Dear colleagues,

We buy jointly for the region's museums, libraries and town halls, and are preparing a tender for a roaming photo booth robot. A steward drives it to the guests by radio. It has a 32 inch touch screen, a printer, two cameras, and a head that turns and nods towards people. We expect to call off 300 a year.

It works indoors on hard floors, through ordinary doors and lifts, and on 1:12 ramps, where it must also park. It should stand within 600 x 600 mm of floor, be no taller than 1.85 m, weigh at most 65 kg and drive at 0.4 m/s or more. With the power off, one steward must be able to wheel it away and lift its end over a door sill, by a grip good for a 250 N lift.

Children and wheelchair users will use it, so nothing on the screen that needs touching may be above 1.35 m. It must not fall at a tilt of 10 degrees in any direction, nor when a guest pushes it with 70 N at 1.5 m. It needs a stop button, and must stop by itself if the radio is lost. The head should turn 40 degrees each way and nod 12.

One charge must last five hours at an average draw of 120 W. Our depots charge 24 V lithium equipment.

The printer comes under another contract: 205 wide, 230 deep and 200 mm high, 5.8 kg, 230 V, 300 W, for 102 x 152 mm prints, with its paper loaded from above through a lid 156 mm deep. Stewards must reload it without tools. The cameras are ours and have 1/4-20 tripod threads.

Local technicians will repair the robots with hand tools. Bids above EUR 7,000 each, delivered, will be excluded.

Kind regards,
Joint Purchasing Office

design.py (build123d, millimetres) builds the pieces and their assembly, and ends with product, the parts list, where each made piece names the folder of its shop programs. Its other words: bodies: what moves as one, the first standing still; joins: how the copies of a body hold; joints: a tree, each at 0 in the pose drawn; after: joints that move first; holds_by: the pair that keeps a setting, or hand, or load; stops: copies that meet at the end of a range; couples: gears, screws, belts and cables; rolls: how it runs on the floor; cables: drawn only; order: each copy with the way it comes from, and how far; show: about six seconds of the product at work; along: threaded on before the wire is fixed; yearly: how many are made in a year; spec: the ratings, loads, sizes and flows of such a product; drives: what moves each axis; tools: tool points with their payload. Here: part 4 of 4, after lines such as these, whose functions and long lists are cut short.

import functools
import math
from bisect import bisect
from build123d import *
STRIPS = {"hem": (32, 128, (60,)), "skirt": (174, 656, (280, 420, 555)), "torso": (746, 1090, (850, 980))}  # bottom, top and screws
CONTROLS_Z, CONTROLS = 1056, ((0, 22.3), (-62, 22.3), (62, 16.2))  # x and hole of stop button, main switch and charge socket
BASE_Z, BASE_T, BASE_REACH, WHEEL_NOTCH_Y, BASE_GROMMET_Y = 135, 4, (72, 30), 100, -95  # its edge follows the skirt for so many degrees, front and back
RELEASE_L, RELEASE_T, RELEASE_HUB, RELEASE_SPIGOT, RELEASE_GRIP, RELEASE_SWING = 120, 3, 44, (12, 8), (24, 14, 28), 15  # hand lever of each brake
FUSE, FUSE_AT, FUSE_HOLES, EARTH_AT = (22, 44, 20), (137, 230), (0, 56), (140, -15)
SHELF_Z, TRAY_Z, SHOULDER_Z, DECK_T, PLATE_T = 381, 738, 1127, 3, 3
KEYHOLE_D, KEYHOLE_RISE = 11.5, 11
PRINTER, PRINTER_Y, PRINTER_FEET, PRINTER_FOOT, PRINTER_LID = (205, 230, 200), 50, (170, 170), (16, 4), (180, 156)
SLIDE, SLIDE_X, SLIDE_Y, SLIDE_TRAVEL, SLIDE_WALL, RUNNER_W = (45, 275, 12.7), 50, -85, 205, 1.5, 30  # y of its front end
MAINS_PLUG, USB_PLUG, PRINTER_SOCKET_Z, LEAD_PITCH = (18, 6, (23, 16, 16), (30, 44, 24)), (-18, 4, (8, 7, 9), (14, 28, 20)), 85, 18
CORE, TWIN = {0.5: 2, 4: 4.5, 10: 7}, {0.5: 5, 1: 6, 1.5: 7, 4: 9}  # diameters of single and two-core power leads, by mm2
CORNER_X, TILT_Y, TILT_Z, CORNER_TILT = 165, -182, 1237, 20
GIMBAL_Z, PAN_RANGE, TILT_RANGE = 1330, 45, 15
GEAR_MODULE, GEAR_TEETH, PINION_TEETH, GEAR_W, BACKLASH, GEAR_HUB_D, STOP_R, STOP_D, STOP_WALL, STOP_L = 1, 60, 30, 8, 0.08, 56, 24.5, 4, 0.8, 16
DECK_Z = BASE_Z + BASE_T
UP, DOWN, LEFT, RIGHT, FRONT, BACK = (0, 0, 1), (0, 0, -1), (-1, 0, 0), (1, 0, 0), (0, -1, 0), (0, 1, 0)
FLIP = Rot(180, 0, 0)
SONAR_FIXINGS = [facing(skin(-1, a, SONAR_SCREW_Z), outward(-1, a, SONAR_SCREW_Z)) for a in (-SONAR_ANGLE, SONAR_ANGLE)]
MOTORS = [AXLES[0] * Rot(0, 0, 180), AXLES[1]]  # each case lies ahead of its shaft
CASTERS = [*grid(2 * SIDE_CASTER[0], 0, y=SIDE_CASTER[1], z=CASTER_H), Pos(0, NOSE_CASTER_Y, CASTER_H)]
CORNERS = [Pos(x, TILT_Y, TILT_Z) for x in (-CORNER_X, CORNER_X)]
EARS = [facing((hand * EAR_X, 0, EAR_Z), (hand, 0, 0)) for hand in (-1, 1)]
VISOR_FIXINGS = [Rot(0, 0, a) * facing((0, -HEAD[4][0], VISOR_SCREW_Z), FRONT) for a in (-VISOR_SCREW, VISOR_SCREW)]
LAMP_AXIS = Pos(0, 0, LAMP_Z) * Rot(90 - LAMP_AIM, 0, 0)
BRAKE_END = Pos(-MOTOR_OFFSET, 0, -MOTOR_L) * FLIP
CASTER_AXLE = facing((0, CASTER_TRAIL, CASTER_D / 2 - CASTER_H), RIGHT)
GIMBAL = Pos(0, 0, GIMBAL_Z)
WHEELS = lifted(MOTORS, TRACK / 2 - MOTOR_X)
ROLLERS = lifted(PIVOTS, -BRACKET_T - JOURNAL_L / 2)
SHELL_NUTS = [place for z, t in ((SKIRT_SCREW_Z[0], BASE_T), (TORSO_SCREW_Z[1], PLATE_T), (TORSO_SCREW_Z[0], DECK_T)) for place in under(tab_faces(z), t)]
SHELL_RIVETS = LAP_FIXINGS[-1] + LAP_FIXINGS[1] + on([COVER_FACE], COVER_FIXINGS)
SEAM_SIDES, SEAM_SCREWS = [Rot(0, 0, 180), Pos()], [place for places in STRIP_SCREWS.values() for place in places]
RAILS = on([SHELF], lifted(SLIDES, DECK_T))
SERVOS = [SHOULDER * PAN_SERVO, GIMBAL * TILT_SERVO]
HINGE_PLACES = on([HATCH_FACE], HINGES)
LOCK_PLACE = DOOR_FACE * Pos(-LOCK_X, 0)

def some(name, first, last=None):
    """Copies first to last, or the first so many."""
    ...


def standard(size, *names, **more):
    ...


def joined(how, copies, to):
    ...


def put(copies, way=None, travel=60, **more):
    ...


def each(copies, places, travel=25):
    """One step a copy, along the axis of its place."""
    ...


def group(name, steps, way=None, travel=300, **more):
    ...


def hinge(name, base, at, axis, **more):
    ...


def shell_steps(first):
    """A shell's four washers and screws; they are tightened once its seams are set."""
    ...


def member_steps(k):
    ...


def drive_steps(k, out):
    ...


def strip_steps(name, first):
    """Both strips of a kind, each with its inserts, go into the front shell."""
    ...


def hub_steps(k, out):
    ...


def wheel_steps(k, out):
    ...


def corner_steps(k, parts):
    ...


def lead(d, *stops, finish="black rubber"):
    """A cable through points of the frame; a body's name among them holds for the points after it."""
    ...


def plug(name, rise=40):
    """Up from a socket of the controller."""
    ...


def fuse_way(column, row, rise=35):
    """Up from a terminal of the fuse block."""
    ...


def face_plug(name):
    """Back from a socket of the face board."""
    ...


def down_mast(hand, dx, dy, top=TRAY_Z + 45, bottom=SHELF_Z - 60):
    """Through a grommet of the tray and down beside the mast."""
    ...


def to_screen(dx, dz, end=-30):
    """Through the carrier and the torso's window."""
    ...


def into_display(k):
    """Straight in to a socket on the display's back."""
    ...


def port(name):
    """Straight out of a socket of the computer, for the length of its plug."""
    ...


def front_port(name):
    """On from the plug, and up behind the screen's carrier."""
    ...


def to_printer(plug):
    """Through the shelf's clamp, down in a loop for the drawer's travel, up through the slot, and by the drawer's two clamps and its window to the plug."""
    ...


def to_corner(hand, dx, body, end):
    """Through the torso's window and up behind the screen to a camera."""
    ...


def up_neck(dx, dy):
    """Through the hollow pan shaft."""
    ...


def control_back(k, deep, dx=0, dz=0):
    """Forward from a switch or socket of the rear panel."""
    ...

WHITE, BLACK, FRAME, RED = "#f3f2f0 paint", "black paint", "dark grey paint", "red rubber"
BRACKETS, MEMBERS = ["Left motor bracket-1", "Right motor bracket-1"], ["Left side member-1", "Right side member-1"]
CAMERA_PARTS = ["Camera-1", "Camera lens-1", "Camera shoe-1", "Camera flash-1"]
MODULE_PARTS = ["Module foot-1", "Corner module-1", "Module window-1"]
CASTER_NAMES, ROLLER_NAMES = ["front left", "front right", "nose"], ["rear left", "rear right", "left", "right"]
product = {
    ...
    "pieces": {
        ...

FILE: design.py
        **standard("BEARING 6805", "Pan bearing outer", "Pan bearing inner"), **standard("CLINCH M6", "Bracket nut", "Motor nut", "Caster nut", "Base nut"),
        **standard("CLINCH M4", "Converter nut", "Shell nut", "Corner nut", "Shelf nut", "Lead clamp nut"), **standard("STANDOFF M3x10", "Standoff"),
        **standard("INSERT M3x4", "Sensor insert", "Face insert"), **standard("INSERT M4x4", "Seam insert"), **standard("INSERT M4x6", "Head insert", "Lamp insert"),
        **standard("NYLON M5", "Friction washer"), **standard("ISO7089 M5", "Tilt washer"), **standard("ISO7089 M6", "Pivot washer"),
        **standard("ISO7040 M6", "Pivot nut"), **standard("ISO4035 M8", "Cam nut"), **standard("ISO7040 M5", "Clamp nut", "Tilt nut"),
        **standard("ISO4026 M5x16", "Gear set screw"), **standard("ISO4026 M5x8", "Hub set screw"), **standard("ISO4762 M8x80", "Handle screw"),
        **standard("ISO4762 M6x10", "Strap screw"), **standard("ISO4762 M6x12", "Bracket screw", "Foot screw"), **standard("ISO4762 M6x16", "Carrier screw"), **standard("ISO4762 M6x60", "Motor screw"),
        **standard("ISO4762 M5x12", "Hub screw"), **standard("ISO4762 M5x16", "Wheel screw"), **standard("ISO4762 M5x50", "Clamp screw", finish="blackened steel"),
        **standard("ISO4762 M4x10", "Head screw"), **standard("ISO4762 M4x12", "Lamp screw"),
        **standard("ISO4762 M3x6", "Servo screw"), **standard("ISO4762 M3x10", "Collar screw"), **standard("ISO4762 M3x12", "Pinion screw"),
        **standard("ROD M6x25", "Post stud"), **standard("ISO7380 M6x12", "Caster screw"), **standard("ISO7380 M6x35", "Pivot screw"),
        **standard("ISO7380 M5x12", "Deck screw"), **standard("ISO7380 M4x6", "Box screw", "Corner screw"),
        **standard("ISO7380 M4x8", "Computer screw", "Converter screw", "Hinge screw", "Display screw", "Rail screw", "Drawer screw", "Seam screw"),
        **standard("ISO7380 M4x10", "Lead clamp screw", "Cover screw", "Printer screw", "Yoke screw", "Housing screw"), **standard("ISO7380 M4x12", "Shell screw", finish=WHITE),
        **standard("ISO7380 M3x6", "Board screw", "Horn screw", "Face screw"), **standard("ISO7380 M3x6", "Visor screw", finish="stainless steel"),
        **standard("ISO7380 M3x8", "Sensor screw", finish="blackened steel"), **standard("ISO7380 M3x8", "Rim screw"), **standard("ISO7380 M3x10", "Flash screw"),
    },
    "bodies": {
        "frame": ["Base plate-1"],
        **{f"{side} wheel": [f"{name}-{k + 1}" for name in ("Gearmotor shaft", "Key", "Wheel hub", "Hub washer", "Hub screw", "Wheel rim", "Tyre")] + some("Wheel screw", 4 * k + 1, 4 * k + 4)
           for k, side in enumerate(("left", "right"))},
        **{f"{side} brake lever": [f"Brake lever-{k + 1}"] for k, side in enumerate(("left", "right"))},
        **{f"{name} roller": [f"Anti-tip roller-{k + 1}"] for k, name in enumerate(ROLLER_NAMES)},
        **{f"{name} swivel": [f"Caster fork-{k + 1}"] for k, name in enumerate(CASTER_NAMES)},
        **{f"{name} caster": [f"Caster wheel-{k + 1}"] for k, name in enumerate(CASTER_NAMES)},
        "door": ["Door-1", *some("Hinge leaf", 2), *some("Hinge screw", 5, 8), "Lock-1", "Lock nut-1"],
        "lock": ["Lock knob-1", "Lock cam-1", *some("Cam nut", 2)],
        "drawer": ["Printer drawer-1", *some("Slide runner", 2), *some("Drawer screw", 6), "Drawer grommet-1", "Printer-1", *some("Printer screw", 2), "Mains plug-1", "USB plug-1",
                   *some("Lead clamp", 2), *some("Lead clamp nut", 2), *some("Lead clamp screw", 2)],
        "camera tilt": ["Cradle-1", "Cradle pad-1", "Tripod screw-1", *CAMERA_PARTS],
        "module tilt": ["Cradle-2", "Cradle pad-2", "Tripod screw-2", *MODULE_PARTS],
        "pan servo": ["Servo horn-1", "Pan pinion-1", *some("Pinion screw", 4)],
        "head pan": ["Pan shaft-1", *some("Pan bearing inner", 2), "Pan gear-1", "Gear set screw-1", "Stop pin-1", "Neck hub-1", "Hub set screw-1", "Tilt yoke-1", *some("Yoke screw", 4), *some("Neck bush", 2),
                     "Servo-2", *some("Servo screw", 5, 8), "Tilt bearing inner-1", "Tilt spacer-1", "Tilt pivot-1", "Tilt washer-1", "Tilt nut-1", "Neck shutter-1"],
        "head tilt": ["Head shell-1", "Servo horn-2", "Tilt bracket-1", *some("Horn screw", 4), "Tilt bearing outer-1", *some("Head insert", 4), *some("Head screw", 4), "Face board-1",
                      *some("Face insert", 6), *some("Face screw", 4), "Visor-1", *some("Visor screw", 2), *some("Ear", 2), *some("Ear light", 2), "Lamp holder-1", *some("Lamp insert", 3),
                      *some("Lamp screw", 3), "Flash unit-1", *some("Flash screw", 2), "Globe-1"],
    },
    "joins": [
        # MIG fillet welds
        *joined("weld", some("Mast foot", 2), some("Mast upright", 2)), *joined("weld", some("Deck arm", 6), some("Mast upright", 2) * 3), *joined("weld", some("Deck arm", 5, 6), "Shoulder plate-1"),
        *[[piece, upright, "weld"] for piece in (*some("Mast crossbar", 2), "Screen carrier-1", "Shoulder plate-1") for upright in some("Mast upright", 2)],
        *joined("weld", some("Tube end", 2), ["Deck arm-4", "Deck arm-3"]),
        *joined("press", some("Base nut", 10) + some("Shell nut", 4), "Base plate-1"), *joined("press", some("Shell nut", 5, 8), "Shoulder plate-1"),
        *joined("press", some("Shell nut", 9, 12) + some("Standoff", 4) + some("Converter nut", 8), "Electronics tray-1"),
        *joined("press", some("Bracket nut", 8), sorted(BRACKETS * 4)), *joined("press", some("Motor nut", 8), sorted(BRACKETS * 4)),
        *joined("press", some("Bracket nut", 9, 12) + some("Caster nut", 12), "Caster bridge-1"), *joined("press", some("Bracket nut", 13, 18), sorted(MEMBERS * 3)),
        *joined("press", some("Lead clamp nut", 3), ["Printer drawer-1", "Printer drawer-1", "Printer shelf-1"]),
        *joined("crimp", some("Shell rivet nut", 2), "Torso front-1"), *joined("crimp", some("Shell rivet nut", 3, 8), "Torso rear-1"),
        *joined("crimp", some("Rivet nut", 8), sorted(some("Deck arm", 4) * 2)), *joined("press", some("Corner nut", 4), "Screen housing-1"),
        *joined("press", some("Pan bearing outer", 2), "Pan housing-1"), ["Pan bearing inner-2", "Pan shaft-1", "press"], ["Tilt bearing outer-1", "Tilt bracket-1", "press"],
        *joined("press", some("Neck bush", 2), ["Pan shaft-1", "Neck hub-1"]), *joined("press", some("Shelf nut", 6), "Printer shelf-1"), ["Stop pin-1", "Pan gear-1", "press"],
        # the knurled inserts are melted in, not pressed cold
        *joined("press", some("Sensor insert", 2), "Sensor holder-1"), *joined("press", some("Head insert", 4) + some("Face insert", 6), "Head shell-1"),
        *joined("press", some("Lamp insert", 3), "Lamp holder-1"),
        *joined("press", some("Seam insert", 12), [f"{name.capitalize()} strip-{k}" for name, (_, _, screws) in STRIPS.items() for k in (1, 2) for _ in screws]),
        # the plugs are pushed home and gripped by their contacts, which are not drawn
        *joined("press", ["Mains plug-1", "USB plug-1", "DC plug-1"], ["Printer-1", "Printer-1", "Computer-1"]),
        # retaining compound
        ["Pan bearing inner-1", "Pan shaft-1", "glue"],
        # threadlocker; it is also on the screws of wheels, gears and horns, which are not listed
        *joined("glue", some("Hub screw", 2), some("Gearmotor shaft", 2)),
        # solvent cement
        *joined("glue", ["Print chute-1", *some("Hem strip", 2), *some("Skirt strip", 2)], "Skirt front-1"), *joined("glue", some("Torso strip", 2), "Torso front-1"),
        # silicone, which is cut to change a light or the sensor
        ["Ultrasonic sensor-1", "Sensor holder-1", "glue"], ["Globe-1", "Lamp holder-1", "glue"], *joined("glue", some("Ear", 2) + some("Ear light", 2), "Head shell-1"),
        # double-sided tape
        *joined("glue", ["Bezel-1", "LED strip-1"], "Light rim-1"), ["Radio receiver-1", "Electronics tray-1", "glue"],
        *joined("glue", some("Speaker", 2), "Screen housing-1"), *joined("glue", some("Cradle pad", 2), some("Cradle", 2)), *joined("glue", some("Battery pad", 2), "Base plate-1"),
    ],

    "joints": [
        hinge("left wheel", "frame", WHEELS[0], RIGHT), hinge("right wheel", "frame", WHEELS[1], RIGHT),
        *[hinge(f"{side} brake lever", "frame", MOTORS[k] * BRAKE_END, RIGHT, range=[0, RELEASE_SWING], holds_by=[f"Brake lever-{k + 1}", f"Gearmotor-{k + 1}"]) for k, side in enumerate(("left", "right"))],
        *[hinge(f"{name} roller", "frame", ROLLERS[k], RIGHT) for k, name in enumerate(ROLLER_NAMES)],
        *[hinge(f"{name} swivel", "frame", CASTERS[k], UP) for k, name in enumerate(CASTER_NAMES)],
        *[hinge(f"{name} caster", f"{name} swivel", CASTERS[k] * CASTER_AXLE, RIGHT) for k, name in enumerate(CASTER_NAMES)],
        hinge("head pan", "frame", GIMBAL, UP, range=[-PAN_RANGE, PAN_RANGE]), hinge("pan servo", "frame", SERVOS[0], UP),
        hinge("head tilt", "head pan", GIMBAL, RIGHT, range=[-TILT_RANGE, TILT_RANGE]),
        *[hinge(name, "frame", CORNERS[k], RIGHT, range=[-CORNER_TILT, CORNER_TILT], holds_by=[f"Friction washer-{2 * k + 1}", f"Cradle-{k + 1}"]) for k, name in enumerate(("camera tilt", "module tilt"))],
        hinge("door", "frame", HINGE_PLACES[0], DOWN, range=[0, 180], after={"lock": 90}),
        hinge("lock", "door", LOCK_PLACE, BACK, range=[0, 90], holds_by=["Lock knob-1", "Lock-1"]),
        {"name": "drawer", "type": "slide", "on": "frame", "moves": "drawer", "at": list(RAILS[0].position), "axis": list(BACK), "range": [0, SLIDE_TRAVEL],
         "after": {"lock": 90, "door": 180}, "holds_by": ["Slide runner-1", "Slide rail-1"]},
    ],
    "stops": [
        *[{"joint": "drawer", "at": end, "between": ["Slide runner-1", "Slide rail-1"]} for end in (0, SLIDE_TRAVEL)],
        *[{"joint": name, "at": end, "between": [f"Cradle-{k + 1}", f"Corner bracket-{k + 1}"]} for k, name in enumerate(("camera tilt", "module tilt")) for end in (-CORNER_TILT, CORNER_TILT)],
        {"joint": "door", "at": 0, "between": ["Door-1", "Skirt rear-1"]}, {"joint": "door", "at": 180, "between": ["Hinge leaf-1", "Hinge base-1"]},
    ],
    "couples": [{"follows": "pan servo", "drive": "head pan", "ratio": -GEAR_TEETH / PINION_TEETH, "between": ["Pan pinion-1", "Pan gear-1"]}],
    "rolls": {"along": list(FRONT),
              "wheels": [["left wheel", "Tyre-1"], ["right wheel", "Tyre-2"], *[[f"{name} caster", f"Caster wheel-{k + 1}"] for k, name in enumerate(CASTER_NAMES)]]},
    "drives": [
        *[{"joint": f"{side} wheel", "by": [f"Gearmotor-{k + 1}", f"Gearmotor shaft-{k + 1}"], "rated": 7, "peak": 10, "speed": 360, "brake": True} for k, side in enumerate(("left", "right"))],
        {"joint": "head pan", "by": ["Servo-1", "Servo horn-1"], "rated": 2.7, "peak": 6, "speed": 60, "brake": False},
        {"joint": "head tilt", "by": ["Servo-2", "Servo horn-2"], "rated": 1.5, "peak": 3.4, "speed": 45, "brake": False},
    ],
    "tools": [{"on": "Printer shelf-1", "at": [0, PRINTER_Y, SHELF_Z + DECK_T], "payload_kg": 13}],
    # An operator drives it by radio, within sight; the nose's sonar stops it before an obstacle. It does not find its own way.
    # Rails, from the battery (7 cells in series, 21 to 29.4 V) by 10 mm2 through the 50 A fuse and the main switch to the fuse block. Every branch is fused where it starts.
    # A cable of several cores is drawn as one round jacket, without its ties, and with its plug only at the printer and the computer's inlet
    #   24 V, 25 A fuse   4 mm2 -> 80 A contactor -> 4 mm2 -> the block's second bus, 22 A at the very most:
    #     10 A fuse each    1.5 mm2 -> two 10 A drivers -> motors, 3.8 A rated and 5.4 A peak, and their brakes, 0.3 A; Hall sensors and the release lever's switch back
    #     3 A fuse          0.5 mm2 -> servo supply, 1.7 A in, 6 V 5 A out -> 1 mm2 -> controller -> pan and tilt servos, 2.5 A peak each, potentiometers inside
    #     1 A fuse          0.5 mm2, a lead of its own -> the controller's input for the volts behind the contactor, on a 0.8 mm track
    #   24 V, 5 A fuse    0.5 mm2 -> controller, behind a diode and its 3 A fuse -> eyes and ears, flash (1 A, fired by the camera's sync contact);
    #                       12 V 2 A regulator -> rim strip (1 A)
    #                       5 V 1 A regulator -> microcontroller, radio receiver, ultrasonic sensor
    #                       stop loop, through the stop button and the charge socket -> contactor's coil, and both drivers' enable inputs. Either one alone closes the brakes;
    #                       the controller also opens both on loss of radio, and enables no start while it reads volts behind an open contactor
    #   24 V, 25 A fuse   4 mm2 -> inverter, 16 A while it prints, its case earthed to the base plate -> 230 V 1.3 A with earth -> printer
    #   24 V, 7.5 A fuse  1 mm2 -> converter, 12 V, limited to 10 A -> 1 mm2 each -> computer (2.5 A), display with its two speakers (4.5 A); the computer's USB feeds both cameras
    #   29.4 V 5 A        charge socket -> 1 mm2 -> 7.5 A fuse -> battery
    "cables": [
        lead(CORE[10], (-95, 243, 215), (-113, 243, 215), (-137, 243, 191), (-137, 243, 159), finish=RED),  # battery to main fuse
        lead(CORE[10], (-137, 217, 159), (-138, 210, 205), (-150, 60, 250), *down_mast(-1, 6, -9, bottom=295)[::-1], (-150, -10, 920), (-100, 60, 1035), *control_back(1, 36, -5)[::-1], finish=RED),  # on to main switch
        lead(CORE[10], *control_back(1, 36, 5), (-75, 75, 1015), (-135, 88, 880), *fuse_way(1, 2.5)[::-1], finish=RED),  # on to fuse block
        lead(CORE[10], (-95, 171, 225), (-112, 170, 225), (-140, 135, 215), (-163, 10, 245), *down_mast(-1, -2, -10, bottom=295)[::-1], (-165, -28, 810), (-163, -2, 813), *fuse_way(-1, -2.5, 22)[::-1]),  # battery to negative bus
        lead(TWIN[0.5], *fuse_way(-1, 2.5, 25), (-132, 110, 822), *plug("supply")[::-1]),  # to controller
        lead(CORE[4], *fuse_way(1, 1.5), (-130, 50, 835), (-113, 20, 812), (-113, 18, 789), finish=RED),  # to contactor
        lead(CORE[4], (-113, 0, 789), (-113, 0, 802), (-128, 6, 818), *fuse_way(1, -2.5, 31)[::-1], finish=RED),  # back to the second bus
        lead(TWIN[4], *fuse_way(-1, 1.5, 50), (-170, 25, 872), (-174, -26, 830), *down_mast(-1, -11, 1), (-174, -24, 245), (-160, 15, 190), (-135, 30, 178), (-115, 31, 178)),  # to inverter
        lead(TWIN[1], *fuse_way(-1, 0.5, 45), (-125, 30, 855), (-72, -4, 830), (-60, -10, 795), (-60, -10, 773)),  # to converter
        lead(2, (115, -25, 160), (125, -22, 158), (131, -17, 147), (EARTH_AT[0] - 4.5, EARTH_AT[1], DECK_Z + 1.2), finish="green rubber"),  # earth
        lead(TWIN[1], *control_back(2, 18, 3), (100, 70, 1010), (160, -5, 880), *down_mast(1, 2, 11), (150, 60, 250), (138, 210, 205), (137, 217, 159)),  # charge socket to its fuse
        lead(TWIN[1], (137, 243, 159), (137, 243, 191), (113, 243, 215), (95, 243, 215)),  # on to battery
        lead(4, *control_back(0, 42, -4), (-25, 80, 1000), (-60, 115, 860), *plug("stop")[::-1]),  # stop loop to the button
        lead(3, *control_back(0, 42, 4), (32, 94, CONTROLS_Z), *control_back(2, 18, -3)[::-1]),  # on through the charge socket's break contact
        lead(4, *plug("contactor"), (-88, 75, 828), (-94, 24, 812), (-94, 20, 789)),  # its coil
        lead(CORE[0.5], *fuse_way(1, 0.5, 20), (-110, 95, 805), (-77, 122, 788), tuple(Vector(plug("contactor")[0]) + (4, 0, 0)), finish=RED),  # the volts behind it
        lead(TWIN[1.5], *fuse_way(1, -1.5), (-146, 0, 834), (-150, -27, 808), *down_mast(-1, 11, 1, bottom=335), (-120, -44, 265), (-78, -78, 230), (-67, -93, 198), (-66, -94, 167)),  # to left driver
        lead(TWIN[1.5], *fuse_way(-1, -0.5, 40), (-159, 12, 848), (-157, -18, 815), *down_mast(-1, 6, 10, bottom=345), (-100, -35, 245), (20, -70, 240), (62, -92, 205), (66, -94, 167)),  # to right driver
        *[lead(7, (hand * 48, -100, 167), (hand * 47, -100, 184), (hand * 27, -98, 204), *[(hand * 6, BASE_GROMMET_Y, z) for z in (182, 135)], (hand * 10, -70, 108), (hand * 40, 60, 80), (hand * 45, 109, 75))
          for hand in (-1, 1)],  # phases, Hall sensors, brake and release switch of each motor
        lead(4, *plug("left driver"), (-60, 30, 815), (120, -22, 815), *down_mast(1, -8, -3), (100, -46, 270), (-20, -52, 228), (-54, -75, 200), (-56, -77, 167)),  # speed, direction, count and enable
        lead(4, *plug("right driver"), (-50, 34, 808), (120, -10, 808), *down_mast(1, -7, 5, bottom=305), (120, -36, 252), (70, -72, 205), (66, -77, 167)),
        lead(3, *plug("sonar"), (-30, 30, 800), (120, -34, 800), *down_mast(1, 2, -10), (160, -54, 280), (168, -100, 230), (100, -175, 178), (10, -205, 164), (0, -229.4, 164)),
        lead(3, *plug("receiver", 30), (-20, 20, 792), (120, 22, 792), (162, 36, 780), (165, 40, 753)),
        lead(MAINS_PLUG[1], (115, 40, 178), (125, 40, 178), (146, 34, 202), (118, 0, 290), *to_printer(MAINS_PLUG)),  # inverter to printer
        lead(USB_PLUG[1], *port("printer"), (165, 8, 775), (172, -10, 795), *down_mast(1, 10, 0, TRAY_Z + 35, 280), (140, -14, 255), (92, -14, 315), *to_printer(USB_PLUG)),
        lead(TWIN[1], (-26, -30, 773), (-26, -31, 795), (-8, -62, 822), *front_port("supply")[:0:-1]),  # 12 V to computer
        lead(TWIN[0.5], *fuse_way(1, -0.5), (-100, 58, 845), (20, 104, 838), (80, 110, 800), (85, 112, 759)),  # to servo supply
        lead(TWIN[1], (62, 122, 759), (58, 122, 790), (20, 130, 825), (-30, 133, 820), *plug("servo supply")[::-1]),
        lead(3, *port("controller"), (160, 74, 772), (140, 90, 782), (60, 92, 770), (28, 100, 755), (-9, 100, 755)),  # computer to controller
        lead(TWIN[1], (-43, -40, 773), (-42, -42, 830), (-30, -58, 882), *into_display(0)),  # 12 V to display
        lead(5, *front_port("video"), (24, -62, 840), (4, -60, 880), *into_display(1)),  # video and sound
        lead(4, *front_port("touch"), (48, -62, 840), (31, -60, 880), *into_display(2)),
        *[lead(1.5, *[(hand * (x + aside), y, z - aside) for x, y, z in ((80, -170, 880), (125, -167, 890), (172, -167, 965))], (hand * (175 + aside), -170, 998), finish=finish)
          for hand in (-1, 1) for aside, finish in ((-2, RED), (2, "black rubber"))],  # both leads of each speaker
        lead(3, *plug("rim", 60), (-66, 20, 880), (30, -50, 912), *to_screen(38, 14), (38, -160, 914), (46, -171, 917), (80, -172, 930), (190, -172, 930), (207, -174, 930), (211, -184, 930), (212, -194, 930), (217, -196.5, 930)),
        *[lead(3, *front_port(name), (hand * 14 + 50, -40, 860), (hand * 9, -60, 911), *to_corner(hand, 0, f"{name} tilt", end))
          for name, hand, end in (("camera", -1, -143), ("module", 1, -151))],  # USB of both cameras
        lead(2.5, *plug("sync"), (-16, 10, 870), (-15, -58, 912), *to_corner(-1, 7, "camera tilt", -143)),  # the camera's sync contact
        lead(3, *plug("pan"), (-26, 112, 950), (-14, 104, 1080), (20, 92, 1135), (28, 68, 1150), (22, 55, 1150)),
        lead(3, *plug("tilt"), (-10, 70, 950), *up_neck(-3, -2), (2, -3, 1322), (-2, -2, 1331), (-11.5, 0, 1333)),
        lead(4, *plug("head"), (-5, 10, 950), *up_neck(3, 2), (14, 8, 1340), (22, 10, 1375), "head tilt", (10, -22, 1398), *face_plug("in")[::-1]),
        *[lead(3, "head tilt", *face_plug(name), (hand * 85, -15, 1392), (hand * 110, 0, 1389), (hand * 127, 0, 1389), (hand * 130, 0, 1394), (hand * 128, 0, 1399)) for hand, name in ((-1, "left ear"), (1, "right ear"))],
        lead(3, "head tilt", *face_plug("lamp"), (0, -15, 1470), (0, 0, 1525), (0, 0, 1548), (0, 0, 1566)),
    ],
    "order": [
        {"group": "chassis", "steps": [
            put("Base plate-1"), put(some("Base nut", 10), DOWN, 20), put("Base grommet-1", UP, 20), *each(some("Shell nut", 4), SHELL_NUTS[:4], 10),
            *group("casters", [put("Caster bridge-1"), put(some("Caster nut", 12), UP, 20), put(some("Bracket nut", 9, 12), DOWN, 20),
                               *[put([f"Caster {part}-{k}" for part in ("plate", "fork", "wheel")], DOWN) for k in (1, 2, 3)], put(some("Caster screw", 12), DOWN, 20)], DOWN, 60),
            *group("left member", member_steps(0), DOWN, 60), *group("right member", member_steps(1), DOWN, 60),
            *group("left drive", drive_steps(0, LEFT), DOWN, 60), *group("right drive", drive_steps(1, RIGHT), DOWN, 60), put(some("Bracket screw", 18), UP, 80),
            *hub_steps(0, LEFT), *hub_steps(1, RIGHT), *wheel_steps(0, LEFT), *wheel_steps(1, RIGHT)]}, put("@chassis"),
        put(some("Battery pad", 2), UP, 20),
        put(["Battery-1", "Inverter-1", *some("Motor driver", 2), "Main fuse-1", "Charge fuse-1", "Earth lug-1"], UP), put("Battery strap-1", UP, 130), put(some("Strap screw", 2) + some("Box screw", 13), UP, 20),
        *group("mast", [put("Mast upright-1"), put(some("Mast crossbar", 2), RIGHT), put("Mast upright-2", RIGHT), put(some("Mast foot", 2), DOWN), put(some("Deck arm", 6), BACK),
                        put(some("Tube end", 2), BACK, 20), put("Screen carrier-1", FRONT), put("Shoulder plate-1", UP), put(some("Rivet nut", 8), UP, 20), *each(some("Shell nut", 5, 8), SHELL_NUTS[4:8], 10)], UP, 150),
        put(some("Foot screw", 8), UP, 20),
        *group("pan unit", [put("Pan housing-1"), put(["Pan bearing outer-1", "Pan bearing inner-1"], DOWN), put(["Pan bearing outer-2", "Pan bearing inner-2"], UP), put("Pan shaft-1", UP, 100), put("Neck bush-1", DOWN, 20)], UP, 60),
        put(some("Housing screw", 3), DOWN, 20), *group("pan gear", [put("Pan gear-1"), put("Stop pin-1", UP, 20)], DOWN, 40), put("Gear set screw-1", BACK, 25),
        put(["Servo-1", "Servo horn-1"], UP), put(some("Servo screw", 4), UP, 40), put("Pan pinion-1", DOWN, 20), put(some("Pinion screw", 4), DOWN, 20),
        *group("printer", [put("Printer shelf-1"), put(some("Shelf nut", 6), DOWN, 20), put(["Lead clamp nut-3", "Shelf grommet-1"], UP, 20),
                           *[put([f"Slide rail-{k}", f"Slide runner-{k}"], UP) for k in (1, 2)], put(some("Rail screw", 6), UP, 30),
                           *group("drawer", [put("Printer drawer-1"), put([*some("Lead clamp nut", 2), "Drawer grommet-1"], UP, 20)], UP, 30), put(some("Drawer screw", 6), UP, 20),
                           # its two leads are passed up through slot and window before the printer goes on
                           put("Printer-1", UP), put(some("Printer screw", 2), DOWN, 30), put(["Mains plug-1", "USB plug-1"], BACK, 25),
                           put(some("Lead clamp", 3), DOWN, 30), put(some("Lead clamp screw", 3), DOWN, 30)], path=[[0, 0, 8], [0, 320, 0]]),
        put(some("Deck screw", 4), UP, 20),
        *group("electronics", [put("Electronics tray-1"), *each(some("Shell nut", 9, 12), SHELL_NUTS[8:], 10), put(some("Standoff", 4) + some("Converter nut", 8), DOWN, 20),
                               put(some("Tray grommet", 2), UP, 20), put(["Computer-1", "Controller board-1", "Converter-1", "Servo supply-1", "Fuse block-1", "Contactor-1", "Radio receiver-1"], UP),
                               put(some("Computer screw", 4), DOWN, 20), put("DC plug-1", FRONT, 15), put(some("Board screw", 4) + some("Converter screw", 8), UP, 60)], BACK),
        put(some("Deck screw", 5, 8), UP, 80),
        *group("front torso", [put("Torso front-1"), *each(some("Shell rivet nut", 2), SHELL_RIVETS, 15), *strip_steps("torso", 9)], FRONT, 200),
        *shell_steps(9),
        *group("rear torso", [put("Torso rear-1"), *each(some("Shell rivet nut", 3, 8), SHELL_RIVETS[2:], 15), put(["Stop button-1", "Main switch-1", "Charge socket-1"], BACK),
                              put([*some("Switch nut", 2), "Socket nut-1"], FRONT)], BACK),
        *shell_steps(13), *each(some("Seam screw", 9, 12), SEAM_SCREWS[8:]), put(some("Handle post", 2), BACK, 70), put("Handle-1", BACK), put(some("Handle screw", 2), BACK, 120),
        *group("front skirt", [put("Skirt front-1"), put("Print chute-1", BACK, 150),
                               *group("sensor", [put("Sensor holder-1"), *each(some("Sensor insert", 2), SONAR_FIXINGS, 10), put("Ultrasonic sensor-1", BACK, 30)], BACK, 100),
                               *each(some("Sensor screw", 2), SONAR_FIXINGS), *strip_steps("hem", 1), *strip_steps("skirt", 3)], FRONT),
        *shell_steps(1),
        # the screen is hung in the carrier's keyholes; its screws are tightened and its leads plugged in through the service opening
        *group("screen", [put("Screen housing-1"), put(some("Corner nut", 4), DOWN, 10), put("Screen grommet-1", BACK, 20), put(some("Speaker", 2), FRONT), put("Touch display-1", FRONT),
                          put(some("Display screw", 4) + some("Post stud", 4), BACK, 30), put(some("Screen post", 4), BACK), put(some("Carrier screw", 4), BACK, 30),
                          *group("rim", [put("Light rim-1"), put("LED strip-1", BACK, 20)], FRONT, 30),
                          put(some("Rim screw", 12), BACK, 40), put("Bezel-1", FRONT), put(some("Corner bracket", 2), UP), put(some("Corner screw", 4), UP, 30)], path=[[0, 0, KEYHOLE_RISE], [0, -150, 0]]),
        *group("rear skirt", [put("Skirt rear-1"),
                              *group("service door", [put("Door-1"), put(["Lock-1", "Lock knob-1"], BACK), put("Lock nut-1", FRONT),
                                                      *[put([f"Hinge base-{k}", f"Hinge leaf-{k}"], BACK) for k in (1, 2)], put(some("Hinge screw", 5, 8), FRONT)], BACK, 60),
                              put(some("Hinge screw", 4), FRONT), put("Cam nut-1", FRONT), put("Lock cam-1", FRONT), put("Cam nut-2", FRONT)], BACK),
        *shell_steps(5), *each(some("Seam screw", 8), SEAM_SCREWS),
        put("Neck collar-1", UP, 150), put(some("Collar screw", 3), UP, 100),
        *group("head", [
            put("Head shell-1"), put(some("Head insert", 4), FRONT, 250), put(some("Face insert", 4), FRONT, 100), *each(some("Face insert", 5, 6), VISOR_FIXINGS),
            *group("lamp", [put("Lamp holder-1"), put(some("Lamp insert", 3), DOWN, 20), *each(["Flash unit-1"], [LAMP_AXIS], 120), *each(some("Flash screw", 2), [LAMP_AXIS * FLIP] * 2),
                            *each(["Globe-1"], [LAMP_AXIS], 90)], UP, 40),
            put(some("Lamp screw", 3), DOWN, 300), *each(some("Ear light", 2), EARS), *each(some("Ear", 2), EARS), put("Neck shutter-1", path=[[0, 0, 130], [0, -250, 0]]),
            *group("tilt unit", [put("Tilt yoke-1"), put("Neck hub-1", DOWN), put([*some("Yoke screw", 4), "Neck bush-2"], UP), put(["Servo-2", "Servo horn-2"], LEFT), put(some("Servo screw", 5, 8), LEFT, 30),
                                 put("Tilt bracket-1", path=[[-2.5, 0, 0], [0, 0, 80]]), put(some("Horn screw", 4), LEFT, 20),
                                 *group("idler", [put("Tilt pivot-1"), put(["Tilt bearing outer-1", "Tilt bearing inner-1"], LEFT, 25), put("Tilt spacer-1", LEFT, 25)], RIGHT, 30),
                                 put("Tilt washer-1", LEFT, 15), put("Tilt nut-1", LEFT, 15)], path=[[0, 0, 58], [0, -250, 0]]),
            put(some("Head screw", 4), FRONT, 250), put("Face board-1", FRONT, 100), put(some("Face screw", 4), FRONT, 100), put("Visor-1", FRONT, 100), *each(some("Visor screw", 2), VISOR_FIXINGS)], UP, 100),
        put("Hub set screw-1", BACK, 80),
        # the head's two leads hang through the neck and are plugged into the controller before the cover goes on
        put("Service cover-1", BACK), put(some("Cover screw", 4), BACK, 20),
        *corner_steps(1, CAMERA_PARTS), *corner_steps(2, MODULE_PARTS),
    ],
    "show": [
        {"move": {"roll": 600}, "seconds": 1.5}, {"move": {"head pan": 40, "head tilt": -10}, "seconds": 1}, {"move": {"head pan": -40, "head tilt": 12}, "seconds": 1.5},
        {"move": {"head pan": 0, "head tilt": 0, "camera tilt": -15, "module tilt": -10}, "seconds": 1}, {"light": True, "seconds": 1},
    ],
    "spec": {"grams": 52000, "size": [None, None, 1680], "volts": 24, "watts": 120, "run_hours": 5,
             "loads": [{"on": "Handle-1", "newtons": 250, "way": list(UP)}]},  # the driven wheels are lifted over a sill
}
